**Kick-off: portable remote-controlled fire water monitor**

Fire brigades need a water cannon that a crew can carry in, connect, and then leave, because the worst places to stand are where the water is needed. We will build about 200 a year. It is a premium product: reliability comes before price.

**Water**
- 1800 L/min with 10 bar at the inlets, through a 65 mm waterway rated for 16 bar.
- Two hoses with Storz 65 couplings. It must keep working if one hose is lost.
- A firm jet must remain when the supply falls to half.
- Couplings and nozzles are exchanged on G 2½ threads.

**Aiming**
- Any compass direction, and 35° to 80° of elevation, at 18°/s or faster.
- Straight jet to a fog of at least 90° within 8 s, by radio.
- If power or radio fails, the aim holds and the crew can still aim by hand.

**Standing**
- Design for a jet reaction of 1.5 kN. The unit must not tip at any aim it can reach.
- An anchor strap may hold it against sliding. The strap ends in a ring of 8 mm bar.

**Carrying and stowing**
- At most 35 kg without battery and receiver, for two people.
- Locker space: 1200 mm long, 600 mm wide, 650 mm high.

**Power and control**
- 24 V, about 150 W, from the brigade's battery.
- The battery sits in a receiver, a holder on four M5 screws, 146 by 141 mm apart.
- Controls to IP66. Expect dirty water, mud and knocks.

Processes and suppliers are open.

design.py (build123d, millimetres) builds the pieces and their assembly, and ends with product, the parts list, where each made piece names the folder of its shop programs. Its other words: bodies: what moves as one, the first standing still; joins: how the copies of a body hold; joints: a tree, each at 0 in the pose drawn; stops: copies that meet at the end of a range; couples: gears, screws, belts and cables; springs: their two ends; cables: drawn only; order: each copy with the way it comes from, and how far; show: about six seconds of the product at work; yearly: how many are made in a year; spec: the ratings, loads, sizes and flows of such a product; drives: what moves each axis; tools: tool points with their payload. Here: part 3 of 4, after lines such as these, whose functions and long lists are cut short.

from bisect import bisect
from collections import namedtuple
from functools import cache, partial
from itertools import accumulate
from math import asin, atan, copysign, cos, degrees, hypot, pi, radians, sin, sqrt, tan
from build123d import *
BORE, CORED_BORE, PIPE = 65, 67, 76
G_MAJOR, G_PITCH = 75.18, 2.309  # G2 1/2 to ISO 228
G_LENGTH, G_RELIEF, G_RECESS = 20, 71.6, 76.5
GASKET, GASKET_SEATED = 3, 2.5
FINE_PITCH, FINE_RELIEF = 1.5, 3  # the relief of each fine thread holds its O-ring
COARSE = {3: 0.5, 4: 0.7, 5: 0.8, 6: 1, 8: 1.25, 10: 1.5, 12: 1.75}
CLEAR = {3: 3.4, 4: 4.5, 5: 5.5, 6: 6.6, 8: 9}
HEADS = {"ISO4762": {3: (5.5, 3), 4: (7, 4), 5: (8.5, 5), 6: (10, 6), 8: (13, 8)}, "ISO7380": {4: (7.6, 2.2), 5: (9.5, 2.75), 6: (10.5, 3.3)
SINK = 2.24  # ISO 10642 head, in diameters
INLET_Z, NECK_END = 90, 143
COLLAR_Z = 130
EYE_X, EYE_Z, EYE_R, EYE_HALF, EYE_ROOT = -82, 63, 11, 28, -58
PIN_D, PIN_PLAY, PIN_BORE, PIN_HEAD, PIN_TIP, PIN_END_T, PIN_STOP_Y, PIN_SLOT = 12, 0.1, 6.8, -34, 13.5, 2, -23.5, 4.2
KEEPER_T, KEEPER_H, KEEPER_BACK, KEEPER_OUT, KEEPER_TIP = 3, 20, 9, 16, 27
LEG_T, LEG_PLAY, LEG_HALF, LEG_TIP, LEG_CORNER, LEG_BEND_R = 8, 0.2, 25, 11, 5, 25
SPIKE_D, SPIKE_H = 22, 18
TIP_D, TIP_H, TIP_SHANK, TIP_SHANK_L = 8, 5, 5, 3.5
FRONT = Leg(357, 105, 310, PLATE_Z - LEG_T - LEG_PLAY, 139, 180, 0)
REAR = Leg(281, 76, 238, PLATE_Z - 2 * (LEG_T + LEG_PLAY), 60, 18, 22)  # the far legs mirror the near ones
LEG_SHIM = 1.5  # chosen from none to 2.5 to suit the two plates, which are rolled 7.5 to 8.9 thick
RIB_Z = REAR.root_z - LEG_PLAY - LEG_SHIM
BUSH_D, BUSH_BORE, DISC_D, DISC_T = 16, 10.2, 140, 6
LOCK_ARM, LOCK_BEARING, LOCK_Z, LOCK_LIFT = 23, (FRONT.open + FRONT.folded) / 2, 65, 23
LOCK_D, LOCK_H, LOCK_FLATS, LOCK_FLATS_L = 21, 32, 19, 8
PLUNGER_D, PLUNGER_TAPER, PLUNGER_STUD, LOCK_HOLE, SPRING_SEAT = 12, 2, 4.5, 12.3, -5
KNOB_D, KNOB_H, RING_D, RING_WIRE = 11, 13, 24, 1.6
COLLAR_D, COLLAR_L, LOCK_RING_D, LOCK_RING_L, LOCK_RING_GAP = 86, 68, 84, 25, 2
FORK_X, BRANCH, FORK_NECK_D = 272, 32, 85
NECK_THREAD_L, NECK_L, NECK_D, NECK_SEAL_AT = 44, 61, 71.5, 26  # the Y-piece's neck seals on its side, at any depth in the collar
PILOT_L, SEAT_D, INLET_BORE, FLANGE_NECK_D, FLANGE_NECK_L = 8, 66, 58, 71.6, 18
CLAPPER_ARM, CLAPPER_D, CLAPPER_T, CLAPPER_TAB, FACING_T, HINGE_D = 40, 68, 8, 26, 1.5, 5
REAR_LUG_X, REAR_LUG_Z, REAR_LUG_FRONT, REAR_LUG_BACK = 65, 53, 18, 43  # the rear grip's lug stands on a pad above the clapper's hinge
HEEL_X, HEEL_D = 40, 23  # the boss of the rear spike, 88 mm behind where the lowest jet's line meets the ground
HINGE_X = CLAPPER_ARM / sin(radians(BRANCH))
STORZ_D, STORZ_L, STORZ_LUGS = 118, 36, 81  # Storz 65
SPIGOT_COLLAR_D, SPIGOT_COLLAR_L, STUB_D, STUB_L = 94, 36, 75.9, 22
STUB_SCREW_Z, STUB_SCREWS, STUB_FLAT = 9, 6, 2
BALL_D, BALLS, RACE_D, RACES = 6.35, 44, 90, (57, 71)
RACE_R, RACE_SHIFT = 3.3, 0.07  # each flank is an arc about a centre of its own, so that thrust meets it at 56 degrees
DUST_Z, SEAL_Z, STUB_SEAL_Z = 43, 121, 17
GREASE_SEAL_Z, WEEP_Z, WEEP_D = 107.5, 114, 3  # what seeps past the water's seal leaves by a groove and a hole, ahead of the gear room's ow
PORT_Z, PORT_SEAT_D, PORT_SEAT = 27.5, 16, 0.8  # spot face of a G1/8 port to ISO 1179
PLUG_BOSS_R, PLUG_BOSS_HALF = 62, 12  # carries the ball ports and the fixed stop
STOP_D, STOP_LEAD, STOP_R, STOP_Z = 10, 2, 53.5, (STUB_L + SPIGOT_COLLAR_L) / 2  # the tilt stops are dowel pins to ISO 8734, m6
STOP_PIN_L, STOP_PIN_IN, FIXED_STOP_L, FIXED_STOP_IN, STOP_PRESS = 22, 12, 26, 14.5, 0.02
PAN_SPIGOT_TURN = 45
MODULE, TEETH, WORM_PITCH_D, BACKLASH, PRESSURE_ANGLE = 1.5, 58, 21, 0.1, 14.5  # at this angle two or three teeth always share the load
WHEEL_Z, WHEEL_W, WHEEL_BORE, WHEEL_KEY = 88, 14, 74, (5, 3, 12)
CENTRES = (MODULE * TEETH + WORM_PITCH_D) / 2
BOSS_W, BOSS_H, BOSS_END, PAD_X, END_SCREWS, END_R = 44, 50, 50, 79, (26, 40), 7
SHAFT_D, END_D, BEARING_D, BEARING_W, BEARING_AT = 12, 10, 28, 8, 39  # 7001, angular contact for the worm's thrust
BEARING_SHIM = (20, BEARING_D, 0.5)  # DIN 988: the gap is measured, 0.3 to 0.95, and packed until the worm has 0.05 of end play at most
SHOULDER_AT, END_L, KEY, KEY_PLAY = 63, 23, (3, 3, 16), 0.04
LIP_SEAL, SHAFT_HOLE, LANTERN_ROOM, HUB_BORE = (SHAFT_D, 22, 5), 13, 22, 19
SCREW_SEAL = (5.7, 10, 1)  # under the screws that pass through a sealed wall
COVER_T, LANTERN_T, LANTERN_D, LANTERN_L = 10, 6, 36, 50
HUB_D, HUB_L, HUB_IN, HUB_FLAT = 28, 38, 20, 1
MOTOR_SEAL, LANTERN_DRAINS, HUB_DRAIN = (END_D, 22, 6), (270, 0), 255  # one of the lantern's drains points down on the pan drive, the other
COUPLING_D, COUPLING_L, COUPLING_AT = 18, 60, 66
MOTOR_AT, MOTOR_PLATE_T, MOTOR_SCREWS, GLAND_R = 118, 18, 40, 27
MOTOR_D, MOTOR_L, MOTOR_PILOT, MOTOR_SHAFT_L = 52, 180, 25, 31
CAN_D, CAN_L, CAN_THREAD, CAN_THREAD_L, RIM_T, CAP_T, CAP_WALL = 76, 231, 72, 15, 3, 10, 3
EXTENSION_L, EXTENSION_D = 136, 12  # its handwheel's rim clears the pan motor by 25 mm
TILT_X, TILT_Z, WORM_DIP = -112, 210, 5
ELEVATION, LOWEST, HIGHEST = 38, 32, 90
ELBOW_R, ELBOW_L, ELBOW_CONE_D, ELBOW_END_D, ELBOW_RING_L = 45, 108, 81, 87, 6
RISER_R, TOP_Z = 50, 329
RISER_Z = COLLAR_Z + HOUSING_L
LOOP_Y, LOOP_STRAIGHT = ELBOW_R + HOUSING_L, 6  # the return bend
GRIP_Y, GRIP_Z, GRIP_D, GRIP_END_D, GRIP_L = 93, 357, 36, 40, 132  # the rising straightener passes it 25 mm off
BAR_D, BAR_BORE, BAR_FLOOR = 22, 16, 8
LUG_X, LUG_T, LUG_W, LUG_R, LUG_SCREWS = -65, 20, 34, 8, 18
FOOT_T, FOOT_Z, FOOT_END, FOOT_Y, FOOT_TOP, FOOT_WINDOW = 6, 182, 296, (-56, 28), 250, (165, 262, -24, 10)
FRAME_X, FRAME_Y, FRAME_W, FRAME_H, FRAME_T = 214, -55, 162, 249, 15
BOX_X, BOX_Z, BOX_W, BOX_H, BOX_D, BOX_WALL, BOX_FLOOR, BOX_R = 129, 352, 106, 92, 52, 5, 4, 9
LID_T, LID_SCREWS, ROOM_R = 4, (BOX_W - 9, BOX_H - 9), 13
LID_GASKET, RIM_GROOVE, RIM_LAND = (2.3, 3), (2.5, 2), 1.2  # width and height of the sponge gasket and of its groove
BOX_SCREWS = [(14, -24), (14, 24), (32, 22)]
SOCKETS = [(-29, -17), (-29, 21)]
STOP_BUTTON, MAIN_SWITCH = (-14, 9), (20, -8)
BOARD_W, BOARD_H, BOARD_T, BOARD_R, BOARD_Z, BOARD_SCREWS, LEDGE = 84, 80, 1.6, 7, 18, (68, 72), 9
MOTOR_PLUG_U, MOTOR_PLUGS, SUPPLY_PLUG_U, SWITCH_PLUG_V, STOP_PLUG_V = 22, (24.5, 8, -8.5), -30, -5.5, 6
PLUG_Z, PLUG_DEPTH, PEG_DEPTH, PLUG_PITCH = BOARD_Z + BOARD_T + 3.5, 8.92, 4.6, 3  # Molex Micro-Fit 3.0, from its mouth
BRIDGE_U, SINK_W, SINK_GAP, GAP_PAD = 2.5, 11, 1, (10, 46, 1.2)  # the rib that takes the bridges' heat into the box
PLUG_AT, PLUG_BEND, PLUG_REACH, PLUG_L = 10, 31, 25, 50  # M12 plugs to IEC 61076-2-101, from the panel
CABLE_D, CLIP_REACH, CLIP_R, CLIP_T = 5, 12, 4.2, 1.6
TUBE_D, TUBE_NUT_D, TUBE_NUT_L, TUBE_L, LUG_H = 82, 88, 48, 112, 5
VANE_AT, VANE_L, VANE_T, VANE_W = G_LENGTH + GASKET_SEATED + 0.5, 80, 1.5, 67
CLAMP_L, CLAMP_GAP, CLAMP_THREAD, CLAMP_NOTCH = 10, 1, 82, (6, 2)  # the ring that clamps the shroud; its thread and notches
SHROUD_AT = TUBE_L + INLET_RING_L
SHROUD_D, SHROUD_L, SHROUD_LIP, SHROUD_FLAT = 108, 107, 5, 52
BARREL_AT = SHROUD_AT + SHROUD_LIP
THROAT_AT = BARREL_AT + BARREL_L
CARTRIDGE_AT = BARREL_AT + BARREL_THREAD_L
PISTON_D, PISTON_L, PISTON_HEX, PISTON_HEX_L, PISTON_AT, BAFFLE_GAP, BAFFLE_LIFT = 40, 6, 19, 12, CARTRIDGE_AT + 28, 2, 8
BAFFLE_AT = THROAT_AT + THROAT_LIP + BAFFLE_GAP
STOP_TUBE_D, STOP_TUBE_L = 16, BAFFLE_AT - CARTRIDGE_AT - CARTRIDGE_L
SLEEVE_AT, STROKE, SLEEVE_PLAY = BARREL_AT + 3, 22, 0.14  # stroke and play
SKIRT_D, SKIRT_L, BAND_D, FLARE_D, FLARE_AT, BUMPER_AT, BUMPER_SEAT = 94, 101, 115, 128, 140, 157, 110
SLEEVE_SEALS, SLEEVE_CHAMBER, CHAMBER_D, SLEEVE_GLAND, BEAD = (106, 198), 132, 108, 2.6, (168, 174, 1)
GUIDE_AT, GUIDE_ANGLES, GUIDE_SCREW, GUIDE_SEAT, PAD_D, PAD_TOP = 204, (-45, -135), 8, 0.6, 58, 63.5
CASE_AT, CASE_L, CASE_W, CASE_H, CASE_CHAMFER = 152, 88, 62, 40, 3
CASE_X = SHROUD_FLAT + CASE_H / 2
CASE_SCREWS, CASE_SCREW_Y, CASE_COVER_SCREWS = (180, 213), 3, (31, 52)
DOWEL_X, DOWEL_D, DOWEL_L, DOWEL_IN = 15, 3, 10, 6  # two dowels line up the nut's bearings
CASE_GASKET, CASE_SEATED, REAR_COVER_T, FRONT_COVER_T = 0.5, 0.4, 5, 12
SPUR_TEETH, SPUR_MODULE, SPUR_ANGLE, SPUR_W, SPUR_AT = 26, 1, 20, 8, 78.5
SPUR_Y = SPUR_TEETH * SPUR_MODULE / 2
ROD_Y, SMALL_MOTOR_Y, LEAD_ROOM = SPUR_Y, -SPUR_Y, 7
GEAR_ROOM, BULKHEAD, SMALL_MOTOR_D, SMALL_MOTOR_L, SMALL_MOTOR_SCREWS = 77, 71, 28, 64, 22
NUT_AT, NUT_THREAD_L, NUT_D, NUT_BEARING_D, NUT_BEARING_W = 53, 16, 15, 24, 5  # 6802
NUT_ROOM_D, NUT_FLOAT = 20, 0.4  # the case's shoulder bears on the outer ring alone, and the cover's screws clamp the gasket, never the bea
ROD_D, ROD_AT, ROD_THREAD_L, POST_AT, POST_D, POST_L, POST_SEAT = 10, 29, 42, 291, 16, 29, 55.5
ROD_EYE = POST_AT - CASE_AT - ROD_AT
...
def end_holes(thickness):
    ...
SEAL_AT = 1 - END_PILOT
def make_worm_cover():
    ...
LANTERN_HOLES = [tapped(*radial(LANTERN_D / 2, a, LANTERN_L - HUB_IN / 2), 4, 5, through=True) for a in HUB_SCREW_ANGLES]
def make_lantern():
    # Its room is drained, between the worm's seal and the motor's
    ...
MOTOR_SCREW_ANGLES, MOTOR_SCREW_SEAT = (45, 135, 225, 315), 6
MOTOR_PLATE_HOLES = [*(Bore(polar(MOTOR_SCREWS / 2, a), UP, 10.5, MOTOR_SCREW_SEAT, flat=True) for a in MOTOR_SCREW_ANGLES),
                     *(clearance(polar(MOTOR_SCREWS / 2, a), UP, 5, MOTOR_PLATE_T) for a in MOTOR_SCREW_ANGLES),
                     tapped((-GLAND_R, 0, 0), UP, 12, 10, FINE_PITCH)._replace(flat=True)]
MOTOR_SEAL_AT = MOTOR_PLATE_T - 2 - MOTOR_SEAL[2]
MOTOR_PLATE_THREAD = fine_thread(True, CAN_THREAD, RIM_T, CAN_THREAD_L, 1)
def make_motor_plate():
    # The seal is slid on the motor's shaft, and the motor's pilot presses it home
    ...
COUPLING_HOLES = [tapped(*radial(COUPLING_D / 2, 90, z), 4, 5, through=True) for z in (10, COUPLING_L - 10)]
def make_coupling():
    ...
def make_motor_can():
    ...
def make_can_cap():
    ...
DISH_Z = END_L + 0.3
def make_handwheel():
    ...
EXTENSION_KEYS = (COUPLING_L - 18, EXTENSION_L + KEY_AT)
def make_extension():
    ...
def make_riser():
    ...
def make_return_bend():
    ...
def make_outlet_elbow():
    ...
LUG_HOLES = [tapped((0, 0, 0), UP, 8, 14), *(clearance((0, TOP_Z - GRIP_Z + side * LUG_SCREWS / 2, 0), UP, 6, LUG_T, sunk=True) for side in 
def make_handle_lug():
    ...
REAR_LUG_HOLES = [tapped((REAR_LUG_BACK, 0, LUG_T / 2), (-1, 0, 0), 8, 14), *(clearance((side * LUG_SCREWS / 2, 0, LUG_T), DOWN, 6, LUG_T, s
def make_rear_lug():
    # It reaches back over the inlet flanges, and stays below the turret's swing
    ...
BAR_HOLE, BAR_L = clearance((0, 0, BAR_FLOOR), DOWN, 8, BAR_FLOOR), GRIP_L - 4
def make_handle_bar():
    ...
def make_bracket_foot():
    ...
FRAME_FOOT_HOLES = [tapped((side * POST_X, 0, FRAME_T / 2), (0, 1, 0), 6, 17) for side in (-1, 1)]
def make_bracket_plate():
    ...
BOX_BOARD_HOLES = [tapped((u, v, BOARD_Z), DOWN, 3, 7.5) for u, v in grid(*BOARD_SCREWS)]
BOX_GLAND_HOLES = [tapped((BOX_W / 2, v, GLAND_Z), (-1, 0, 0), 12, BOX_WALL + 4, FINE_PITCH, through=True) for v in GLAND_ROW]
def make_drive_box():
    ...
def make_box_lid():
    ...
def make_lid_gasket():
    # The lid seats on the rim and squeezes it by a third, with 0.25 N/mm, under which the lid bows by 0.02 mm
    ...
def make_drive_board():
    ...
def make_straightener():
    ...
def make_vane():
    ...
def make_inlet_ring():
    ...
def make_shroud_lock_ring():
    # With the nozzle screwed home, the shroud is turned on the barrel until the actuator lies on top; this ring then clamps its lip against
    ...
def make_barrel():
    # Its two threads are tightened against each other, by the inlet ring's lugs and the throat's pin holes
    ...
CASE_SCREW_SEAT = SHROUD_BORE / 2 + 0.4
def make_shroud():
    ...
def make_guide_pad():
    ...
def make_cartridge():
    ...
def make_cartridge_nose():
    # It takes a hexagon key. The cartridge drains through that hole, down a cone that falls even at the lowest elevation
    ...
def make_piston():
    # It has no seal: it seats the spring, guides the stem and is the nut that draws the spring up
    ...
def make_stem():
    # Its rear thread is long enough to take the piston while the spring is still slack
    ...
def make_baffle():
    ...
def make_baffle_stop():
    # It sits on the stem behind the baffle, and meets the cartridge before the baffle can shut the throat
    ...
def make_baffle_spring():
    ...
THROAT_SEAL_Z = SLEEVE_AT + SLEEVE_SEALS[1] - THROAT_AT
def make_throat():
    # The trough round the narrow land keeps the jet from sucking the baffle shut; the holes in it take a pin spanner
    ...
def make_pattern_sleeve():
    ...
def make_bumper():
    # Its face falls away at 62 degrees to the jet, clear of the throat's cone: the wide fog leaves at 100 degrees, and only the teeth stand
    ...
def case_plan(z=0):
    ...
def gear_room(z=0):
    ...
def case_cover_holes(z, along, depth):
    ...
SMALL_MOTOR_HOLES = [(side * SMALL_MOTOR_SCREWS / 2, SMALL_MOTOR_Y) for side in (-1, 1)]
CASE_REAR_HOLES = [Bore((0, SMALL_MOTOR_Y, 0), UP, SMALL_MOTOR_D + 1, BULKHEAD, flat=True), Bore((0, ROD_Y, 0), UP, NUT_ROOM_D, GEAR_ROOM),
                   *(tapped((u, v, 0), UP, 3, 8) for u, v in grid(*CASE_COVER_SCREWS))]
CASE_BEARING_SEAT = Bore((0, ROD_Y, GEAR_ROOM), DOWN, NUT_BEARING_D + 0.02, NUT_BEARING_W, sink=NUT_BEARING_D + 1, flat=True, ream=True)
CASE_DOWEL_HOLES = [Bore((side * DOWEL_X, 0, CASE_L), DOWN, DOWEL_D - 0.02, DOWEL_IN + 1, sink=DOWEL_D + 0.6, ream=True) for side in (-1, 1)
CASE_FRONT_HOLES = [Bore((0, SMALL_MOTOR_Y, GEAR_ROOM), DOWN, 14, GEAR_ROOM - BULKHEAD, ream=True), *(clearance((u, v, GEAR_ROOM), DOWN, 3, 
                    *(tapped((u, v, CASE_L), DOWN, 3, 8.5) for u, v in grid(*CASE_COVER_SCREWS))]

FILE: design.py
CASE_FOOT_HOLES = [tapped((-CASE_H / 2, CASE_SCREW_Y, z - CASE_AT), (1, 0, 0), 5, 8.8) for z in CASE_SCREWS]


def make_actuator_case():
    with BuildPart() as case:
        extrude(case_plan(), CASE_L)
        extrude(gear_room(GEAR_ROOM), CASE_L, mode=Mode.SUBTRACT)
        extrude(gear_room(), LEAD_ROOM, mode=Mode.SUBTRACT)
        drill(CASE_REAR_HOLES + [CASE_BEARING_SEAT] + CASE_DOWEL_HOLES + CASE_FRONT_HOLES + CASE_FOOT_HOLES)
    return case.part


def make_case_gasket():
    with BuildPart() as gasket:
        extrude(case_plan(), CASE_GASKET)
        extrude(gear_room(), CASE_GASKET, mode=Mode.SUBTRACT)
        drill([clearance((u, v, 0), UP, 3, CASE_GASKET) for u, v in (*grid(*CASE_COVER_SCREWS), (-DOWEL_X, 0), (DOWEL_X, 0))])
    return gasket.part


REAR_COVER_HOLES = [*case_cover_holes(0, UP, REAR_COVER_T), tapped((0, ROD_Y - 3, 0), UP, 12, REAR_COVER_T, FINE_PITCH, through=True)]


def make_rear_cover():
    with BuildPart() as cover:
        extrude(case_plan(), REAR_COVER_T)
        drill(REAR_COVER_HOLES)
    return cover.part


ROD_SEAL, FRONT_SEAT = (ROD_D, 18, 4), NUT_BEARING_W + NUT_FLOAT
FRONT_COVER_BORES = [CASE_BEARING_SEAT._replace(at=(0, ROD_Y, 0), along=UP, depth=FRONT_SEAT), Bore((0, ROD_Y, FRONT_SEAT), UP, ROD_SEAL[1], 0.5 + ROD_SEAL[2], sink=ROD_SEAL[1] + 1, flat=True, ream=True),
                     Bore((0, ROD_Y, 0), UP, ROD_D + 0.1, FRONT_COVER_T), Bore((0, SMALL_MOTOR_Y, 0), UP, 20, 7, flat=True),
                     *(hole._replace(at=(*hole.at[:2], 0), along=UP, d=DOWEL_D + 0.03, depth=DOWEL_L - DOWEL_IN + 1) for hole in CASE_DOWEL_HOLES)]


def make_front_cover():
    with BuildPart() as cover:
        extrude(case_plan(), FRONT_COVER_T)
        drill(FRONT_COVER_BORES + case_cover_holes(FRONT_COVER_T, DOWN, FRONT_COVER_T))
    return cover.part


SPUR_TIP, SPUR_BACKLASH = SPUR_Y + SPUR_MODULE, 0.06
NUT_L, NUT_GEAR = CASE_L + CASE_SEATED + NUT_BEARING_W - NUT_AT, SPUR_AT - NUT_AT
NUT_BORE = ROD_D + 0.5
NUT_HOLE = tapped((0, 0, 0), UP, ROD_D, NUT_THREAD_L, through=True)


def nut_blank():
    r, rear, front = (NUT_D + 0.01) / 2, GEAR_ROOM - NUT_AT, NUT_L - NUT_BEARING_W
    with BuildPart() as blank:
        revolve(outline((0, 0), (r - 0.1, 0, C(0.5)), (r - 0.1, rear - NUT_BEARING_W - 1), (r, rear - NUT_BEARING_W), (r, rear), (8.7, rear), (8.7, NUT_GEAR), (SPUR_TIP, NUT_GEAR), (SPUR_TIP, NUT_GEAR + SPUR_W),
                        (8.7, NUT_GEAR + SPUR_W), (8.7, front), (r, front), (r, NUT_L, C(0.4)), (NUT_BORE / 2, NUT_L), (NUT_BORE / 2, NUT_THREAD_L), (0, NUT_THREAD_L)))
        drill([NUT_HOLE])
    return blank.part


def spur_gaps(z):
    with BuildSketch(Plane.XY.offset(z)) as gaps:
        Circle(SPUR_TIP + 1)
        add(gear_face(SPUR_MODULE, SPUR_TEETH, SPUR_ANGLE, SPUR_BACKLASH), mode=Mode.SUBTRACT)
    return gaps.sketch


def make_drive_nut():
    with BuildPart() as nut:
        add(nut_blank())
        extrude(spur_gaps(NUT_GEAR), SPUR_W, dir=UP, mode=Mode.SUBTRACT)
    return nut.part


PINION_L, PINION_HUB, PINION_BORE = 15, 14, 6
PINION_HOLE = tapped(*radial(PINION_HUB / 2, 0, PINION_L - 3), 3, 5, through=True)


def pinion_blank():
    with BuildPart() as blank:
        revolve(outline((PINION_BORE / 2, 0, C(0.3)), (SPUR_TIP, 0), (SPUR_TIP, SPUR_W), (PINION_HUB / 2, SPUR_W), (PINION_HUB / 2, PINION_L, C(0.4)), (PINION_BORE / 2, PINION_L)))
    return blank.part


def make_pinion():
    with BuildPart() as pinion:
        add(pinion_blank())
        extrude(spur_gaps(0), SPUR_W, dir=UP, mode=Mode.SUBTRACT)
        drill([PINION_HOLE])
    return pinion.part


ROD_THREAD = thread(True, ROD_D, COARSE[ROD_D], 0, ROD_THREAD_L)
ROD_HOLE = Bore((ROD_D / 2, 0, ROD_EYE), (-1, 0, 0), 6.1, ROD_D)


def make_push_rod():
    with BuildPart() as rod:
        revolve(outline((0, 0), (ROD_D / 2, 0, C(1)), (ROD_D / 2, ROD_L, C(1)), (0, ROD_L)))
        drill([ROD_HOLE])
    return rod.part


POST_EYE = Bore((POST_D / 2, 0, hypot(CASE_X, ROD_Y) - POST_SEAT), (-1, 0, 0), ROD_D + 0.7, POST_D)


def make_rod_post():
    # It turns in its seat until the rod lines it up. One screw then clamps it there and pins the rod, which stays free to find its own height
    with BuildPart() as post:
        revolve(outline((CLEAR[6] / 2, 0), (POST_D / 2, 0, C(0.3)), (POST_D / 2, POST_L, C(1)), (CLEAR[6] / 2, POST_L)))
        drill([POST_EYE])
    return post.part


# Bought parts

def hexagon(across, z):
    with BuildSketch(Plane.XY.offset(z)) as sketch:
        RegularPolygon(across / 2, 6, major_radius=False)
    return sketch.sketch


@cache
def screw(standard, d, length):
    shank = [(0, -length), (d / 2, -length, C(min(0.12 * d, 0.6)))]
    with BuildPart() as part:
        across, top = HEADS.get(standard, {}).get(d, (0, 0))
        head = {"ISO4762": [(d / 2, 0), (across / 2, 0), (across / 2, top, C(0.08 * d))],
                "ISO7380": [(d / 2, 0), (across / 2, 0), (across / 2, 0.2 * top), (0.38 * across, 0.7 * top), (0.23 * across, top)],
                "ISO10642": [(d / 2, (1 - SINK) * d / 2), (SINK * d / 2, 0)], "ISO4026": [(d / 2, 0)]}[standard]
        revolve(outline(*shank, *head, (0, top)))
        extrude(hexagon({"ISO4762": 0.8, "ISO4026": 0.5}.get(standard, 0.62) * d, top), -0.38 * d, mode=Mode.SUBTRACT)
    return part.part


@cache
def o_ring(bore, cord):
    with BuildPart() as part:
        Torus((bore + cord) / 2, cord / 2)
    return part.part


@cache
def bush(bore, outside, width):
    """Washers, bearing rings and lip seals."""
    with BuildPart() as part:
        revolve(ring(bore, outside, 0, width))
    return part.part


def bearing_ring(face, gap):
    """One ring of a 7001 with its share of the balls; the cone between the two carries thrust one way."""
    with BuildPart() as part:
        revolve(outline((face / 2, 0), (11 + gap, 0), (8.6 + gap, BEARING_W), (face / 2, BEARING_W)))
    return part.part


def make_dowel():
    with BuildPart() as dowel:
        revolve(outline((0, 0), (DOWEL_D / 2, 0, C(0.3)), (DOWEL_D / 2, DOWEL_L, C(0.3)), (0, DOWEL_L)))
    return dowel.part


@cache
def stop_pin(length):
    # The narrow flat that lets air and compound out of its blind hole is left off
    r, tip = STOP_D / 2, STOP_D / 2 - STOP_LEAD * tan(radians(15))
    with BuildPart() as pin:
        revolve(outline((0, 0), (tip, 0), (r, STOP_LEAD), (r, length - STOP_LEAD), (tip, length), (0, length)))
    return pin.part


def grooved_pin(d, length, z0, z1):
    # Its ridges, from z0 to z1, are drawn as an oversize band
    with BuildPart() as pin:
        revolve(outline((0, 0), (d / 2 - 0.01, 0, C(0.4)), *groove(d - 0.02, d + 0.06, (z0 + z1) / 2, z1 - z0 - 2), (d / 2 - 0.01, length, C(0.4)), (0, length)))
    return pin.part


@cache
def parallel_key(width, height, length):
    with BuildPart() as key:
        extrude(keyseat(0, 0, (width, height, length)), height)
    return key.part


def make_ball():
    with BuildPart() as ball:
        Sphere(BALL_D / 2)
    return ball.part


def make_carbide_tip():
    shank, top = TIP_SHANK / 2 - 0.05, TIP_H + TIP_SHANK_L
    with BuildPart() as tip:
        revolve(outline((0, 0), (0.4, 0), (TIP_D / 2 - 0.1, TIP_H), (shank, TIP_H), (shank, top, C(0.4)), (0, top)))
    return tip.part


def make_gland():
    with BuildPart() as gland:
        revolve(outline((0, -8), (6, -8), (6, 5.5), (8.3, 5.5), (8.3, 22, R(4)), (0, 22)))
        extrude(hexagon(15, 0), 3.5)
        Hole(3)
    return gland.part


def make_motor_socket():
    with BuildPart() as socket:
        revolve(outline((0, -8), (6, -8), (6, 1), (7.2, 1), (7.2, PLUG_AT), (6, PLUG_AT), (6, PLUG_AT + 8), (4.2, PLUG_AT + 8), (4.2, PLUG_AT), (0, PLUG_AT)))
        extrude(hexagon(15, 0), 4)
    return socket.part


def plug_head(length):
    """The coupling nut and the keyed insert of an M12 plug, with its body up to that length."""
    nut = PLUG_AT + 12
    with BuildPart() as head:
        revolve(outline((0, PLUG_AT), (4.1, PLUG_AT), (4.1, PLUG_AT + 8.5), (6, PLUG_AT + 8.5), (6, PLUG_AT + 1), (7.3, PLUG_AT + 1, C(0.5)), (7.3, nut, C(0.5)), (6, nut), (6, length, R(2)), (0, length)))
    return head.part

def make_motor_plug():
    with BuildPart() as plug:
        add(plug_head(PLUG_BEND + 6))
        with BuildSketch(Plane.YZ), Locations((0, PLUG_BEND)):
            Circle(5.5)
        extrude(amount=-PLUG_REACH, taper=3)
    return plug.part


def make_actuator_plug():
    return plug_head(PLUG_L)


def make_cable_clip():
    with BuildPart() as clip:
        with BuildSketch(Plane.XZ):
            with Locations((CLIP_REACH, CLIP_R)):
                Circle(CLIP_R)
            with Locations((-6.5, 0)):
                Rectangle(CLIP_REACH + 5.5, CLIP_T, align=(Align.MIN, Align.MIN))
            with Locations((CLIP_REACH, CLIP_R)):
                Circle(CABLE_D / 2 + 0.1, mode=Mode.SUBTRACT)
        extrude(amount=6, both=True)
        Hole(3.2)
    return clip.part


def make_grease_nipple():
    with BuildPart() as nipple:
        revolve(outline((0, -5.5), (4, -5.5), (4, 1), (2.3, 1), (2.3, 6.5), (3.25, 8), (2.2, 10.5), (0, 10.5)))
        extrude(hexagon(9, 0), 3.5)
    return nipple.part


def make_relief_valve():
    with BuildPart() as valve:
        revolve(outline((0, -5), (3, -5), (3, 5.5, C(0.5)), (0, 5.5)))
        extrude(hexagon(8, 0), 3.5)
    return valve.part


def make_drain_valve():
    with BuildPart() as valve:
        revolve(outline((0, -8), (DRAIN_D / 2, -8), (DRAIN_D / 2, 0), (7.35, 0), (7.35, 1.5), (6, 1.5), (6, 17.5), (11, 17.5, R(2)), (11, 27, R(6)), (0, 27)))
        extrude(hexagon(13, 1.5), 8)
    return valve.part


def make_storz_coupling():
    r, lugs, face = STORZ_D / 2, STORZ_LUGS / 2, STORZ_L
    with BuildPart() as coupling:
        revolve(outline(*pipe_female(-4, 1)[1:], (INLET_BORE / 2 + 1, G_LENGTH - 4 + GASKET_SEATED), (INLET_BORE / 2 + 1, face - 12), (lugs - 4, face - 12), (lugs - 4, face - 2), (lugs - 1, face - 2),
                        (lugs - 1, face - 12), (r - 9, face - 12), (r - 9, face, C(1)), (r, face, R(4)), (r, face - 20, R(4)), (43, 8, R(4)), (43, 0, C(1)), (G_MAJOR / 2, 0)))
        for turn in (0, 180):
            claw = outline((lugs, face - 12), (lugs + 4.5, face - 12), (lugs + 4.5, face + 7), (lugs + 8, face + 7), (lugs + 8, face + 12, C(1.5)), (lugs, face + 12, C(1)))
            revolve(claw.rotate(Axis.Z, turn), revolution_arc=34)
            revolve(ring(STORZ_D - 26, STORZ_D - 17, face - 4, face - 0.5).rotate(Axis.Z, turn + 85), revolution_arc=85)
    return coupling.part


def make_storz_seal():
    with BuildPart() as seal:
        revolve(outline((INLET_BORE / 2 + 2, 0), (STORZ_LUGS / 2 - 4, 0), (STORZ_LUGS / 2 - 4, 12, R(1.5)), (INLET_BORE / 2 + 4, 12, R(1.5))))
    return seal.part


def make_grip():
    r, end = GRIP_D / 2, GRIP_END_D / 2
    with BuildPart() as grip:
        revolve(outline((BAR_D / 2, 0), (r + 1, 0, R(2)), (r + 1, 7), (r, 9), (r, GRIP_L - 19), (end, GRIP_L - 15, R(3)), (end, GRIP_L, R(5)), (0, GRIP_L), (0, BAR_L), (BAR_D / 2, BAR_L)))
        for k in range(5):
            dimple = extrude(keyseat(r - 2, 20 + 20.5 * k, (7, 0, 16)), 3, mode=Mode.PRIVATE)
            with PolarLocations(0, 8):
                add(dimple, mode=Mode.SUBTRACT)
    return grip.part


MOTOR_THREADS = [thread(False, 5, COARSE[5], 0, 10, centre=polar(MOTOR_SCREWS / 2, a)) for a in MOTOR_SCREW_ANGLES]
MOTOR_KEY_AT = 11 - MOTOR_SHAFT_L


def make_gearmotor():
    with BuildPart() as motor:
        revolve(outline((END_D / 2 + 0.03, -2), (MOTOR_PILOT / 2, -2), (MOTOR_PILOT / 2, 0), (MOTOR_D / 2, 0, C(1)), *groove(MOTOR_D, MOTOR_D - 2, 66, 2), (MOTOR_D / 2, MOTOR_L - 22, C(2)),
                        (21, MOTOR_L - 22), (21, MOTOR_L, R(3)), (0, MOTOR_L), (0, 20), (END_D / 2 + 0.03, 20)))
        drill([Bore(t["from"], UP, 5, 10) for t in MOTOR_THREADS])
    return motor.part


def make_gearmotor_shaft():
    with BuildPart() as shaft:
        revolve(outline((0, -MOTOR_SHAFT_L), (END_D / 2 - 0.01, -MOTOR_SHAFT_L, C(0.5)), (END_D / 2 - 0.01, 20), (0, 20)))
        extrude(keyseat(KEY_X, MOTOR_KEY_AT, KEY), 3, mode=Mode.SUBTRACT)
    return shaft.part


SMALL_MOTOR_THREADS = [thread(False, 3, COARSE[3], 0, -6, centre=(u, 0, 0)) for u, _ in SMALL_MOTOR_HOLES]


def make_small_motor():
    r = SMALL_MOTOR_D / 2
    with BuildPart() as motor:
        revolve(outline((3.03, 2), (6.98, 2), (6.98, 0), (r, 0), *groove(2 * r, 2 * r - 1, -24, -1), (r, -SMALL_MOTOR_L, R(2)), (0, -SMALL_MOTOR_L), (0, -10), (3.03, -10)))
        drill([Bore(t["from"], DOWN, 3, 6) for t in SMALL_MOTOR_THREADS])
    return motor.part


def make_small_motor_shaft():
    with BuildPart() as shaft:
        revolve(outline((0, -10), (2.99, -10), (2.99, SPUR_AT + PINION_L - BULKHEAD, C(0.4)), (0, SPUR_AT + PINION_L - BULKHEAD)))
        with Locations((2.5, 0, 8)):
            Box(2, 8, 20, align=(Align.MIN, Align.CENTER, Align.MIN), mode=Mode.SUBTRACT)
    return shaft.part


def make_socket():
    with BuildPart() as socket:
        revolve(outline((0, -9), (8, -9), (8, 1), (7, 1), (7, 19, C(1)), (5, 19), (5, 9), (0, 9)))
        extrude(hexagon(19, 0), 4)
    return socket.part


CAP_FROM, CAP_SEAT = 8, 17


def make_pendant_socket():
    with BuildPart() as socket:
        revolve(outline((0, -9), (8, -9), (8, 1), (7, 1), (7, CAP_SEAT, C(0.6)), (5.5, CAP_SEAT), (5.5, 9), (4.5, 9), (4.5, CAP_SEAT - 1), (0, CAP_SEAT - 1)))
        extrude(hexagon(19, 0), 4)
    return socket.part


def make_pendant_cap():
    with BuildPart() as cap:
        revolve(outline((7, CAP_FROM), (8.3, CAP_FROM), (8.3, CAP_SEAT + 2, C(1)), (0, CAP_SEAT + 2), (0, CAP_SEAT), (7, CAP_SEAT)))
    return cap.part


def make_antenna():
    with BuildPart() as antenna:
        revolve(outline((0, -8), (6, -8), (6, 1), (6.5, 1), (6.5, 14), (5, 16), (4, 44, R(3)), (0, 44)))
        extrude(hexagon(15, 0), 3.5)
    return antenna.part


def make_stop_button():
    with BuildPart() as button:
        revolve(outline((0, -LID_T - 17), (8, -LID_T - 17), (8, 0), (10, 0), (10, 4), (6, 4), (6, 9), (15, 9), (15, 19, R(6)), (0, 19)))
    return button.part


def make_main_switch():
    with BuildPart() as switch:
        revolve(outline((0, -LID_T - 15), (6, -LID_T - 15), (6, 0), (8.5, 0), (8.5, 4), (5, 8), (2.5, 20, R(2)), (0, 20)))
    return switch.part


@cache
def panel_nut(d):
    with BuildPart() as nut:
        extrude(hexagon(d + 4, 0), 3)
        Hole(d / 2)
    return nut.part


# Frames

def frame(origin, x_dir, z_dir):
    return Plane(origin, x_dir=x_dir, z_dir=z_dir).location


def point(place, x=0, y=0, z=0):
    return tuple(round(v, 4) for v in (place * Pos(x, y, z)).position)


def way(place, direction=UP):
    return tuple(round(v, 6) for v in (place * Pos(direction)).position - place.position)


def in_hole(place, hole, out=0):
    """The place of a screw that bears `out` outside the mouth of a hole."""
    return place * Plane(hole.at, z_dir=-Vector(hole.along)).offset(out).location


def on_z(place, z):
    return place * Pos(0, 0, z)


WORLD, FLIP = Location(), Rot(180, 0, 0)
JET, JET_TOP = (-cos(radians(ELEVATION)), 0, sin(radians(ELEVATION))), (sin(radians(ELEVATION)), 0, cos(radians(ELEVATION)))
TILT_AT = Vector(TILT_X, 0, TILT_Z)
ELBOW = frame(TILT_AT, JET, -Vector(JET_TOP))
NOZZLE = frame(TILT_AT + Vector(JET) * ELBOW_L, JET_TOP, JET)
HOUSINGS = [Pos(0, 0, COLLAR_Z), frame(TILT_AT + Vector(0, ELBOW_R, 0), (-sin(radians(WORM_DIP)), 0, cos(radians(WORM_DIP))), (0, 1, 0))]
SPIGOT_TURNS = (PAN_SPIGOT_TURN, ELEVATION + WORM_DIP)
SPIGOTS = [housing * Rot(0, 0, turn) for housing, turn in zip(HOUSINGS, SPIGOT_TURNS)]
DRIVES = [housing * frame((CENTRES, 0, WHEEL_Z), (-1, 0, 0), (0, side, 0)) for housing, side in zip(HOUSINGS, (1, -1))]  # Z points at the motor
WORMS = [drive * Rot(0, 0, -side * TEETH * turn % 360) for drive, side, turn in zip(DRIVES, (1, -1), SPIGOT_TURNS)]
DRIVE_ENDS = [drive * turn for drive in DRIVES for turn in (WORLD, FLIP)]
WORM_TIPS = [worm * turn for worm in WORMS for turn in (WORLD, FLIP)]
MOTOR_PLATES = [on_z(drive, MOTOR_AT) * Rot(0, 0, turn) for drive, turn in zip(DRIVES, (0, 120))]
HANDWHEELS = [on_z(worm * FLIP, SHOULDER_AT + more) for worm, more in zip(WORMS, (0, EXTENSION_L))]
EXTENSION = on_z(WORMS[1] * FLIP, SHOULDER_AT)
RISER = frame((0, 0, RISER_Z), (0, 1, 0), (1, 0, 0))
LOOP_ACROSS = Vector(-TILT_X, 0, TOP_Z - TILT_Z).normalized()
LOOP = frame((TILT_X / 2, LOOP_Y, (TOP_Z + TILT_Z) / 2), LOOP_ACROSS, LOOP_ACROSS.cross(Vector(0, 1, 0)))
LUG = frame((LUG_X - LUG_T, GRIP_Y, GRIP_Z), (0, 1, 0), (1, 0, 0))
FRONT_LEGS, REAR_LEGS = ([Location((x, y, 0), copysign(leg.open, y)) for x, y in PIVOTS] for leg in (FRONT, REAR))
TOES = [place * Pos(leg.length, 0, 0) for leg, places in ((FRONT, FRONT_LEGS), (REAR, REAR_LEGS)) for place in places]
HEEL = Pos(FORK_X + HEEL_X, 0, 0)
LOCK_PLACES = [Location((x, y, LOCK_Z), copysign(15, -y)) for x, y in LOCKS]
PIN = frame((EYE_X, PIN_HEAD, EYE_Z), DOWN, (0, 1, 0))
INLET = frame((NECK_END, 0, INLET_Z), UP, (1, 0, 0))
FORK = Pos(FORK_X, 0, INLET_Z)
REAR_LUG = FORK * Pos(REAR_LUG_X, 0, REAR_LUG_Z)
GRIPS = [LUG * FLIP, REAR_LUG * frame(REAR_LUG_HOLES[0].at, UP, (1, 0, 0))]  # Z points along the bar
FLANGES = [FORK * branch.location for branch in BRANCHES]
STORZES = [on_z(flange, FLANGE_END - G_LENGTH + 4) * Rot(0, 0, turn) for flange, turn in zip(FLANGES, (20, 120))]
CLAPPER = FORK * frame((HINGE_X, 0, 0), (-1, 0, 0), (0, 1, 0))
FRAME = frame((FRAME_X, FRAME_Y + FRAME_T, FOOT_Z + FOOT_T), (1, 0, 0), (0, -1, 0))
BOX = frame((BOX_X, FRAME_Y + FRAME_T, BOX_Z), (1, 0, 0), (0, 1, 0))
LID = on_z(BOX, BOX_D)
SHROUD, SLEEVE = on_z(NOZZLE, SHROUD_AT), on_z(NOZZLE, SLEEVE_AT)
GUIDES = [NOZZLE * frame((0, 0, GUIDE_AT), UP, polar(1, a)) for a in GUIDE_ANGLES]
CASE = NOZZLE * Pos(CASE_X, 0, CASE_AT)
ROD, SMALL_MOTOR = CASE * Pos(0, ROD_Y, 0), CASE * Pos(0, SMALL_MOTOR_Y, BULKHEAD)
REAR_COVER, FRONT_COVER = on_z(CASE, -CASE_SEATED - REAR_COVER_T), on_z(CASE, CASE_L + CASE_SEATED)
NUT_TURN, PINION_TURN = 180 / SPUR_TEETH - 90, 90
PINION = on_z(SMALL_MOTOR, SPUR_AT - BULKHEAD) * Rot(0, 0, PINION_TURN)
POST = NOZZLE * frame(polar(POST_SEAT, POST_ANGLE, POST_AT), UP, polar(1, POST_ANGLE))
GASKETS = [on_z(INLET, G_LENGTH + GASKET_SEATED) * FLIP, *(on_z(flange, FLANGE_END + GASKET_SEATED) * FLIP for flange in FLANGES),
           *(on_z(NOZZLE, z + G_LENGTH + GASKET_SEATED) * FLIP for z in (0, TUBE_L))]
BATTERY_PORT, PENDANT_PORT = (BOX * Pos(u, v, 0) * FLIP for u, v in SOCKETS)
GLANDS = [in_hole(BOX, hole) for hole in BOX_GLAND_HOLES[1:]]
MOTOR_SOCKETS = [plate * Pos(-GLAND_R, 0, 0) * FLIP for plate in MOTOR_PLATES]
ACTUATOR_SOCKET = REAR_COVER * Pos(REAR_COVER_HOLES[-1].at) * FLIP
CLIPS = [HOUSINGS[1] * frame(hole.at, toward, (1, 0, 0)) for hole, toward in zip(HOUSING_PAD_HOLES[2:], (DOWN, (0, 1, 0)))]
FINE_SEAL = FINE_RELIEF / 2


if __name__ == "__main__":
    front_leg, rear_leg, spike, tip, pivot_bush = make_front_leg(), make_rear_leg(), make_spike(), make_carbide_tip(), make_pivot_bush()
    lock_body, plunger, knob, lock_spring = make_lock_body(), make_lock_plunger(), make_lock_knob(), make_lock_spring()
    gasket, inlet_flange, facing, storz, storz_seal = flat_ring(BORE, PIPE, GASKET), make_inlet_flange(), make_clapper_facing(), make_storz_coupling(), make_storz_seal()
    spigot, wheel, housing, ball, worm = make_spigot(), make_worm_wheel(), make_swivel_housing(), make_ball(), make_worm()
    cover, lantern, motor_plate, coupling = make_worm_cover(), make_lantern(), make_motor_plate(), make_coupling()
    motor, motor_shaft, can, cap, handwheel = make_gearmotor(), make_gearmotor_shaft(), make_motor_can(), make_can_cap(), make_handwheel()
    gland, nipple, drain, vane, case_gasket = make_gland(), make_grease_nipple(), make_drain_valve(), make_vane(), make_case_gasket()
    motor_socket, dowel, leg_shim, relief_valve = make_motor_socket(), make_dowel(), make_leg_shim(), make_relief_valve()
    assembly = Compound(children=[
        WORLD * make_base(),  # Base-1
        *[place * front_leg for place in FRONT_LEGS],  # Front leg
        *[place * rear_leg for place in REAR_LEGS],  # Rear leg
        *[place * spike for place in (*TOES, HEEL)],  # Spike
        *[place * tip for place in (*TOES, HEEL)],  # Carbide tip
        on_z(HEEL, SPIKE_H - 6.5) * FLIP * screw("ISO4026", 6, 20),  # Spike stud-1
        *[on_z(toe, SPIKE_H + LEG_T) * screw("ISO10642", 6, 14) for toe in TOES],  # Spike screw
        *[Pos(x, y, RIB_Z) * pivot_bush for x, y in PIVOTS],  # Pivot bush
        *[Pos(0, 0, RIB_Z + z) * turn * leg_shim for z, turn in ((LEG_SHIM, FLIP), (0, WORLD))],  # Leg shim
        Pos(0, 0, RIB_Z - DISC_T) * make_bottom_disc(),  # Bottom disc-1
        *[Pos(x, y, RIB_Z - DISC_T) * FLIP * screw("ISO7380", 10, 40) for x, y in PIVOTS],  # Pivot bolt
        *[place * lock_body for place in LOCK_PLACES],  # Lock body
        *[place * plunger for place in LOCK_PLACES],  # Lock plunger
        *[on_z(place, SPRING_SEAT) * lock_spring for place in LOCK_PLACES],  # Lock spring
        *[on_z(place, LOCK_H) * knob for place in LOCK_PLACES],  # Lock knob
        *[on_z(place, LOCK_H + KNOB_HOLES[1].at[2] + 0.5) * Rot(side * 60, 0, 0) * Pos(0, -side * RING_D / 2, 0) * o_ring(RING_D - RING_WIRE, RING_WIRE) for place, side in zip(LOCK_PLACES, (1, -1))],  # Pull ring
        PIN * make_safety_pin(),  # Safety pin-1
        on_z(PIN, PIN_STOP_Y - PIN_HEAD + 2) * make_pin_spring(),  # Pin spring-1
        in_hole(WORLD, BASE_STOP_HOLE) * screw("ISO4026", 4, 14),  # Pin stop-1
        Pos(EYE_X, PIN_HEAD, EYE_Z) * make_strap_keeper(),  # Strap keeper-1
        in_hole(PIN, PIN_HOLE, KEEPER_T) * screw("ISO7380", 8, 10),  # Keeper screw-1
        *[place * gasket for place in GASKETS],  # Gasket
        INLET * make_inlet_collar(),  # Inlet collar-1
        on_z(INLET, COLLAR_L - NECK_SEAL_AT) * o_ring(71, 3),  # Neck seal-1
        on_z(INLET, COLLAR_L) * make_inlet_lock_ring(),  # Inlet lock ring-1
        FORK * make_y_piece(),  # Y-piece-1
        CLAPPER * make_clapper(),  # Clapper-1
        *[CLAPPER * turn * Pos(CLAPPER_ARM, 0, CLAPPER_T / 2) * facing for turn in (WORLD, FLIP)],  # Clapper facing
        FORK * Pos(HINGE_X, 0, 8 - HINGE_BOSS_Z) * grooved_pin(HINGE_D, 45, 0, 10),  # Hinge pin-1
        in_hole(FORK, FORK_HINGE_HOLES[1]) * screw("ISO4026", 8, 8),  # Hinge plug-1
        *[place * inlet_flange for place in FLANGES],  # Inlet flange
        *[on_z(place, FLANGE_SEAL_Z) * o_ring(71, 3) for place in FLANGES],  # Flange seal
        *[in_hole(place, hole) * screw("ISO10642", 8, 25) for place in FLANGES for hole in FLANGE_HOLES],  # Flange screw
        *[place * storz for place in STORZES],  # Storz coupling
        *[on_z(place, STORZ_L - 12) * storz_seal for place in STORZES],  # Storz seal
        SPIGOTS[0] * spigot,  # Pan spigot-1
        SPIGOTS[1] * spigot,  # Tilt spigot-1
        *[on_z(place, STUB_SEAL_Z) * o_ring(75, 3) for place in SPIGOTS],  # Stub seal
        *[on_z(place, DUST_Z) * o_ring(86, 2.5) for place in SPIGOTS],  # Dust seal
        *[in_hole(place, hole, STUB_D / 2 - STUB_FLAT + 10 - SPIGOT_COLLAR_D / 2) * screw("ISO4026", 6, 10) for place in SPIGOTS for hole in SPIGOT_HOLES[:STUB_SCREWS]],  # Collar screw
        *[in_hole(SPIGOTS[1], hole, -STOP_PIN_IN) * stop_pin(STOP_PIN_L) for hole in STOP_HOLES],  # Stop pin
        *[in_hole(place, DRAIN_SEAT, -PORT_SEAT) * drain for place in SPIGOTS],  # Drain valve
        *[place * Pos(WHEEL_KEY_X, 0, WHEEL_Z) * parallel_key(*WHEEL_KEY) for place in SPIGOTS],  # Wheel key
        *[on_z(place, WHEEL_Z) * wheel for place in SPIGOTS],  # Worm wheel
        *[place * housing for place in HOUSINGS],  # Swivel housing
        *[on_z(place, SEAL_Z) * o_ring(72, 3) for place in HOUSINGS],  # Swivel seal
        *[on_z(place, GREASE_SEAL_Z) * o_ring(72, 3) for place in HOUSINGS],  # Grease seal
        *[place * Pos(polar(RACE_D / 2, 180 + 360 * k / BALLS, z)) * ball for place in HOUSINGS for k in range(BALLS) for z in RACES],  # Ball
        *[in_hole(place, hole, RACE_D / 2 + RACE_R - RACE_SHIFT + 10 - PLUG_BOSS_R) * screw("ISO4026", 8, 10) for place in HOUSINGS for hole in HOUSING_JIG_HOLES[:2]],  # Ball plug
        *[place * Pos(NIPPLE_AT) * nipple for place in HOUSINGS],  # Grease nipple
        *[in_hole(place, RELIEF_HOLE) * relief_valve for place in HOUSINGS],  # Relief valve
        in_hole(HOUSINGS[1], FIXED_STOP_HOLE, -FIXED_STOP_IN) * stop_pin(FIXED_STOP_L),  # Fixed stop-1
        RISER * make_riser(),  # Riser-1
        LOOP * make_return_bend(),  # Return bend-1
        *[place * worm for place in WORMS],  # Worm
        *[on_z(place, BEARING_AT) * bearing_ring(SHAFT_D, -0.02) for place in DRIVE_ENDS],  # Worm bearing inner
        *[on_z(place, BEARING_AT) * bearing_ring(BEARING_D, 0) for place in DRIVE_ENDS],  # Worm bearing outer
        *[on_z(place, BEARING_AT + BEARING_W) * bush(*BEARING_SHIM) for place in DRIVES],  # Bearing shim
        *[on_z(place, BOSS_END + SEAL_AT) * bush(*LIP_SEAL) for place in DRIVE_ENDS],  # Shaft seal
        *[on_z(place, BOSS_END) * lantern for place in DRIVE_ENDS[0::2]],  # Lantern
        *[on_z(place, BOSS_END) * cover for place in DRIVE_ENDS[1::2]],  # Worm cover
        *[in_hole(on_z(place, BOSS_END), hole) * screw("ISO4762", 4, 14) for place in DRIVE_ENDS[0::2] for hole in end_holes(LANTERN_T)],  # Lantern screw
        *[in_hole(on_z(place, BOSS_END), hole) * screw("ISO4762", 4, 18) for place in DRIVE_ENDS[1::2] for hole in end_holes(COVER_T)],  # Cover screw
        *[place * Pos(KEY_X, 0, SHOULDER_AT + KEY_AT) * parallel_key(*KEY) for place in WORM_TIPS],  # Shaft key
        *[place * Pos(KEY_X, 0, MOTOR_AT + MOTOR_PLATE_T + MOTOR_KEY_AT) * parallel_key(*KEY) for place in WORMS],  # Motor key
        *[on_z(place, COUPLING_AT) * coupling for place in WORMS],  # Coupling
        *[in_hole(on_z(place, COUPLING_AT), COUPLING_HOLES[1], -0.01) * screw("ISO4026", 4, 4) for place in WORMS],  # Coupling screw
        *[place * motor_plate for place in MOTOR_PLATES],  # Motor plate
        *[in_hole(on_z(place, BOSS_END), hole, HUB_D / 2 - HUB_FLAT + 5 - LANTERN_D / 2) * screw("ISO4026", 4, 5) for place in DRIVES for hole in LANTERN_HOLES],  # Hub screw
        *[on_z(place, MOTOR_PLATE_T) * motor for place in MOTOR_PLATES],  # Gearmotor
        *[on_z(place, MOTOR_AT + MOTOR_PLATE_T) * motor_shaft for place in WORMS],  # Gearmotor shaft
        *[on_z(place, MOTOR_SEAL_AT) * bush(*MOTOR_SEAL) for place in MOTOR_PLATES],  # Motor seal
        *[in_hole(place, hole, -MOTOR_SCREW_SEAT) * bush(*SCREW_SEAL) for place in MOTOR_PLATES for hole in MOTOR_PLATE_HOLES[:4]],  # Motor screw seal
        *[in_hole(place, hole, SCREW_SEAL[2] - MOTOR_SCREW_SEAT) * screw("ISO4762", 5, 20) for place in MOTOR_PLATES for hole in MOTOR_PLATE_HOLES[:4]],  # Motor screw
        *[on_z(place, RIM_T) * can for place in MOTOR_PLATES],  # Motor can
        *[on_z(place, RIM_T + CAN_L) * cap for place in MOTOR_PLATES],  # Can cap
        *[on_z(place, RIM_T + z) * o_ring(68.5, 2) for place in MOTOR_PLATES for z in (FINE_SEAL, CAN_L - FINE_SEAL)],  # Can seal
        *[place * motor_socket for place in MOTOR_SOCKETS],  # Motor socket
        *[place * make_motor_plug() for place in MOTOR_SOCKETS],  # Motor plug
        EXTENSION * make_extension(),  # Extension-1
        *[EXTENSION * Pos(KEY_X, 0, z) * parallel_key(*KEY) for z in EXTENSION_KEYS],  # Extension key
        EXTENSION * coupling,  # Extension coupling-1
        *[in_hole(EXTENSION, hole, -0.02) * screw("ISO4026", 4, 4) for hole in COUPLING_HOLES],  # Extension screw
        *[place * handwheel for place in HANDWHEELS],  # Handwheel
        *[on_z(place, DISH_Z) * bush(4.3, 12, 1) for place in HANDWHEELS],  # Handwheel washer
        *[on_z(place, DISH_Z + 1) * screw("ISO7380", 4, 10) for place in HANDWHEELS],  # Handwheel screw
        LUG * make_handle_lug(),  # Handle lug-1
        REAR_LUG * make_rear_lug(),  # Rear lug-1
        *[in_hole(place, hole) * screw("ISO10642", 6, 30) for place, holes in ((LUG, LUG_HOLES), (REAR_LUG, REAR_LUG_HOLES)) for hole in holes[1:]],  # Lug screw
        *[place * make_handle_bar() for place in GRIPS],  # Handle bar
        *[in_hole(place, BAR_HOLE) * screw("ISO4762", 8, 20) for place in GRIPS],  # Bar screw
        *[place * make_grip() for place in GRIPS],  # Grip
        WORLD * make_bracket_foot(),  # Bracket foot-1
        *[in_hole(HOUSINGS[0], hole, FOOT_T) * screw("ISO7380", 6, 16) for hole in HOUSING_PAD_HOLES],  # Foot screw
        FRAME * make_bracket_plate(),  # Bracket plate-1
        *[in_hole(FRAME, hole, FOOT_T) * screw("ISO7380", 6, 20) for hole in FRAME_FOOT_HOLES],  # Plate screw
        BOX * make_drive_box(),  # Drive box-1
        *[BOX * Pos(u, v, BOX_FLOOR) * bush(*SCREW_SEAL) for u, v in BOX_SCREWS],  # Box screw seal
        *[BOX * Pos(u, v, BOX_FLOOR + SCREW_SEAL[2]) * screw("ISO4762", 5, 12) for u, v in BOX_SCREWS],  # Box screw
        BATTERY_PORT * make_socket(),  # Socket-1
        PENDANT_PORT * make_pendant_socket(),  # Pendant socket-1
        PENDANT_PORT * make_pendant_cap(),  # Pendant cap-1
        *[place * gland for place in GLANDS],  # Gland
        in_hole(BOX, BOX_GLAND_HOLES[0]) * make_antenna(),  # Antenna-1

        BOX * Pos(BRIDGE_U, MOTOR_PLUGS[1] - PLUG_PITCH / 2, BOARD_Z - SINK_GAP / 2) * Box(*GAP_PAD),  # Gap pad-1
        on_z(BOX, BOARD_Z) * make_drive_board(),  # Drive board-1
        *[in_hole(BOX, hole, BOARD_T) * screw("ISO4762", 3, 8) for hole in BOX_BOARD_HOLES],  # Board screw
        on_z(BOX, BOX_D - (RIM_GROOVE[1] + LID_GASKET[1]) / 2) * make_lid_gasket(),  # Lid gasket-1
        LID * make_box_lid(),  # Box lid-1
        *[LID * Pos(u, v, LID_T) * screw("ISO4762", 3, 12) for u, v in grid(*LID_SCREWS)],  # Lid screw
        LID * Pos(*STOP_BUTTON, LID_T) * make_stop_button(),  # Stop button-1
        LID * Pos(*STOP_BUTTON, -3) * panel_nut(16),  # Stop button nut-1
        LID * Pos(*MAIN_SWITCH, LID_T) * make_main_switch(),  # Main switch-1
        LID * Pos(*MAIN_SWITCH, -3) * panel_nut(12),  # Main switch nut-1
        *[place * make_cable_clip() for place in CLIPS],  # Cable clip
        *[on_z(place, CLIP_T) * screw("ISO7380", 6, 10) for place in CLIPS],  # Clip screw
        ELBOW * make_outlet_elbow(),  # Outlet elbow-1
        NOZZLE * make_straightener(),  # Straightener-1
        *[NOZZLE * frame((0, 0, VANE_AT + VANE_L / 2), across, face) * vane for across, face in (((1, 0, 0), (0, -1, 0)), ((0, 1, 0), (-1, 0, 0)))],  # Vane
        on_z(NOZZLE, TUBE_L) * make_inlet_ring(),  # Inlet ring-1
        on_z(SHROUD, -CLAMP_L) * make_shroud_lock_ring(),  # Shroud lock ring-1
        SHROUD * make_shroud(),  # Shroud-1
        on_z(NOZZLE, BARREL_AT) * make_barrel(),  # Barrel-1
        *[on_z(NOZZLE, z) * o_ring(76.5, 2) for z in (BARREL_AT + FINE_SEAL, THROAT_AT - FINE_SEAL)],  # Barrel seal
        on_z(NOZZLE, CARTRIDGE_AT) * make_cartridge(),  # Cartridge-1
        on_z(NOZZLE, CARTRIDGE_AT) * make_cartridge_nose(),  # Cartridge nose-1
        on_z(NOZZLE, PISTON_AT) * make_piston(),  # Piston-1
        on_z(NOZZLE, PISTON_AT + PISTON_L) * make_stem(),  # Stem-1
        on_z(NOZZLE, PISTON_AT + PISTON_L) * make_baffle_spring(),  # Baffle spring-1
        on_z(NOZZLE, BAFFLE_AT) * make_baffle(),  # Baffle-1
        on_z(NOZZLE, BAFFLE_AT - STOP_TUBE_L) * make_baffle_stop(),  # Baffle stop-1
        on_z(NOZZLE, THROAT_AT) * make_throat(),  # Throat-1
        on_z(NOZZLE, THROAT_AT + THROAT_SEAL_Z) * o_ring(96.5, 3),  # Throat seal-1
        SLEEVE * make_pattern_sleeve(),  # Pattern sleeve-1
        on_z(SLEEVE, SLEEVE_SEALS[0]) * o_ring(85.5, 3),  # Sleeve seal-1
        on_z(SLEEVE, BUMPER_AT) * make_bumper(),  # Bumper-1
        on_z(GUIDES[0], SHROUD_D / 2 - GUIDE_SEAT) * screw("ISO7380", GUIDE_SCREW, 10),  # Guide screw-1
        GUIDES[1] * make_guide_pad(),  # Guide pad-1
        on_z(GUIDES[1], PAD_TOP) * screw("ISO7380", GUIDE_SCREW, 20),  # Pad screw-1
        CASE * make_actuator_case(),  # Actuator case-1
        *[in_hole(CASE, hole, SHROUD_FLAT - CASE_SCREW_SEAT) * screw("ISO10642", 5, 12) for hole in CASE_FOOT_HOLES],  # Case screw
        *[on_z(CASE, z - CASE_GASKET / 2) * case_gasket for z in (-CASE_SEATED / 2, CASE_L + CASE_SEATED / 2)],  # Case gasket
        *[in_hole(CASE, hole, -DOWEL_IN) * dowel for hole in CASE_DOWEL_HOLES],  # Cover dowel
        REAR_COVER * make_rear_cover(),  # Rear cover-1
        FRONT_COVER * make_front_cover(),  # Front cover-1
        *[in_hole(REAR_COVER, hole) * screw("ISO10642", 3, 12) for hole in REAR_COVER_HOLES[:4]],  # Rear cover screw
        *[in_hole(FRONT_COVER, hole) * screw("ISO10642", 3, 20) for hole in case_cover_holes(FRONT_COVER_T, DOWN, 0)],  # Front cover screw
        ACTUATOR_SOCKET * motor_socket,  # Actuator socket-1
        ACTUATOR_SOCKET * make_actuator_plug(),  # Actuator plug-1
        SMALL_MOTOR * make_small_motor(),  # Pattern motor-1
        SMALL_MOTOR * Rot(0, 0, PINION_TURN) * make_small_motor_shaft(),  # Pattern motor shaft-1
        *[CASE * Pos(u, v, GEAR_ROOM) * screw("ISO10642", 3, 10) for u, v in SMALL_MOTOR_HOLES],  # Pattern motor screw
        PINION * make_pinion(),  # Pinion-1
        in_hole(PINION, PINION_HOLE, 2.5 + 4 - PINION_HUB / 2) * screw("ISO4026", 3, 4),  # Pinion screw-1
        on_z(ROD, NUT_AT) * Rot(0, 0, NUT_TURN) * make_drive_nut(),  # Drive nut-1
        *[on_z(ROD, z) * bush(NUT_D, 17.9, NUT_BEARING_W) for z in (GEAR_ROOM - NUT_BEARING_W, CASE_L + CASE_SEATED)],  # Nut bearing inner
        *[on_z(ROD, z) * bush(18, NUT_BEARING_D, NUT_BEARING_W) for z in (GEAR_ROOM - NUT_BEARING_W, CASE_L + CASE_SEATED)],  # Nut bearing outer
        on_z(ROD, CASE_L + CASE_SEATED + FRONT_SEAT + 0.5) * bush(*ROD_SEAL),  # Rod seal-1
        on_z(ROD, ROD_AT) * Rot(0, 0, POST_ANGLE) * make_push_rod(),  # Push rod-1
        POST * make_rod_post(),  # Rod post-1
        on_z(POST, POST_L) * screw("ISO7380", 6, 40),  # Post screw-1
    ])


# Materials and finishes

RED, YELLOW, BLACK = "#d81e1e paint", "#f0ee1e paint", "#15180c paint"
GREY, PALE = "#6f7376 anodised aluminium", "#909496 anodised aluminium"
CAST = "aluminium A356"
WROUGHT, RUBBER, LEG_PLATE = "aluminium 6061-T6", "rubber EPDM", "wear steel 450 HB"
STEEL, SHEET_STEEL, HARD_STEEL = "stainless steel 303", "stainless steel 304", "stainless steel 420"
SPRING_WIRE = SHEET_STEEL
# Cut edges that a hand meets are broken by 0.3 before the coat, on the legs by a chamfer mill, on the others in the tumbler; they are drawn square


def made(folder, material, finish, *threads, **more):
    return {"folder": folder, "material": material, "finish": finish, **({"threads": list(threads)} if threads else {}), **more}


def bought(name, finish="stainless steel", *threads, **more):
    return {"bought": name, "finish": finish, **({"threads": list(threads)} if threads else {}), **more}


def seal(name):
    return bought(name, "black rubber", material="rubber NBR")


def tap_thread(hole):
    return thread(False, hole.tap, hole.pitch, 0, hole.tap_depth, axis=hole.along, centre=hole.at)


GEARMOTOR = "geared DC motor 52 mm, 24 V 50 W, 215 rpm, 1.8 N m, with Hall encoder"
SMALL_GEARMOTOR = "geared DC motor 28 mm, 24 V 12 W, 150 rpm, 0.6 N m, with Hall encoder"
STORZ = "Storz 65 coupling with seal, 2.5 inch BSP female"
GLAND_THREAD = thread(True, 12, FINE_PITCH, 0, -8)
PIECES = {
    "Base": made("base", CAST, RED, BASE_THREAD, *map(tap_thread, BASE_LOCK_HOLES)),
    "Front leg": made("front_leg", LEG_PLATE, "#8c8a86 zinc steel"),
    "Rear leg": made("rear_leg", LEG_PLATE, "#8c8a86 zinc steel"),
    "Spike": made("spike", STEEL, "stainless steel"),
    "Pivot bush": made("pivot_bush", "phosphor bronze", "bronze"),
    "Bottom disc": made("bottom_disc", WROUGHT, GREY),
    "Lock body": made("lock_body", STEEL, "stainless steel", LOCK_BODY_THREAD),
    "Lock plunger": made("lock_plunger", HARD_STEEL, "stainless steel", PLUNGER_THREAD),
    "Lock spring": made("lock_spring", SPRING_WIRE, "stainless steel"),
    "Lock knob": made("lock_knob", "brass C360", "brass", tap_thread(KNOB_HOLES[0])),
    "Safety pin": made("safety_pin", STEEL, "stainless steel", tap_thread(PIN_HOLE)),
    "Pin spring": made("pin_spring", SPRING_WIRE, "stainless steel"),
    "Strap keeper": made("strap_keeper", SHEET_STEEL, "stainless steel"),
    "Inlet collar": made("inlet_collar", WROUGHT, GREY, *COLLAR_THREADS),
    "Inlet lock ring": made("inlet_lock_ring", WROUGHT, GREY, LOCK_RING_THREAD),
    "Y-piece": made("y_piece", CAST, RED, FORK_THREAD),
    "Clapper": made("clapper", WROUGHT, GREY),
    "Clapper facing": made("clapper_facing", RUBBER, "black rubber"),
    "Inlet flange": made("inlet_flange", WROUGHT, "aluminium", FLANGE_THREAD),
    "Pan spigot": made("spigot", WROUGHT, GREY),
    "Tilt spigot": made("spigot", WROUGHT, "#d81e1e anodised aluminium"),  # anodised like the other, its collar then painted red
    "Worm wheel": made("worm_wheel", "phosphor bronze", "bronze"),
    "Swivel housing": made("swivel_housing", CAST, RED),
    "Riser": made("riser", CAST, RED),
    "Return bend": made("return_bend", CAST, RED),
    "Worm": made("worm", HARD_STEEL, "stainless steel"),
    "Lantern": made("lantern", WROUGHT, RED),
    "Worm cover": made("worm_cover", WROUGHT, PALE),
    "Coupling": made("coupling", STEEL, "stainless steel"),
    "Motor plate": made("motor_plate", WROUGHT, "aluminium", MOTOR_PLATE_THREAD),
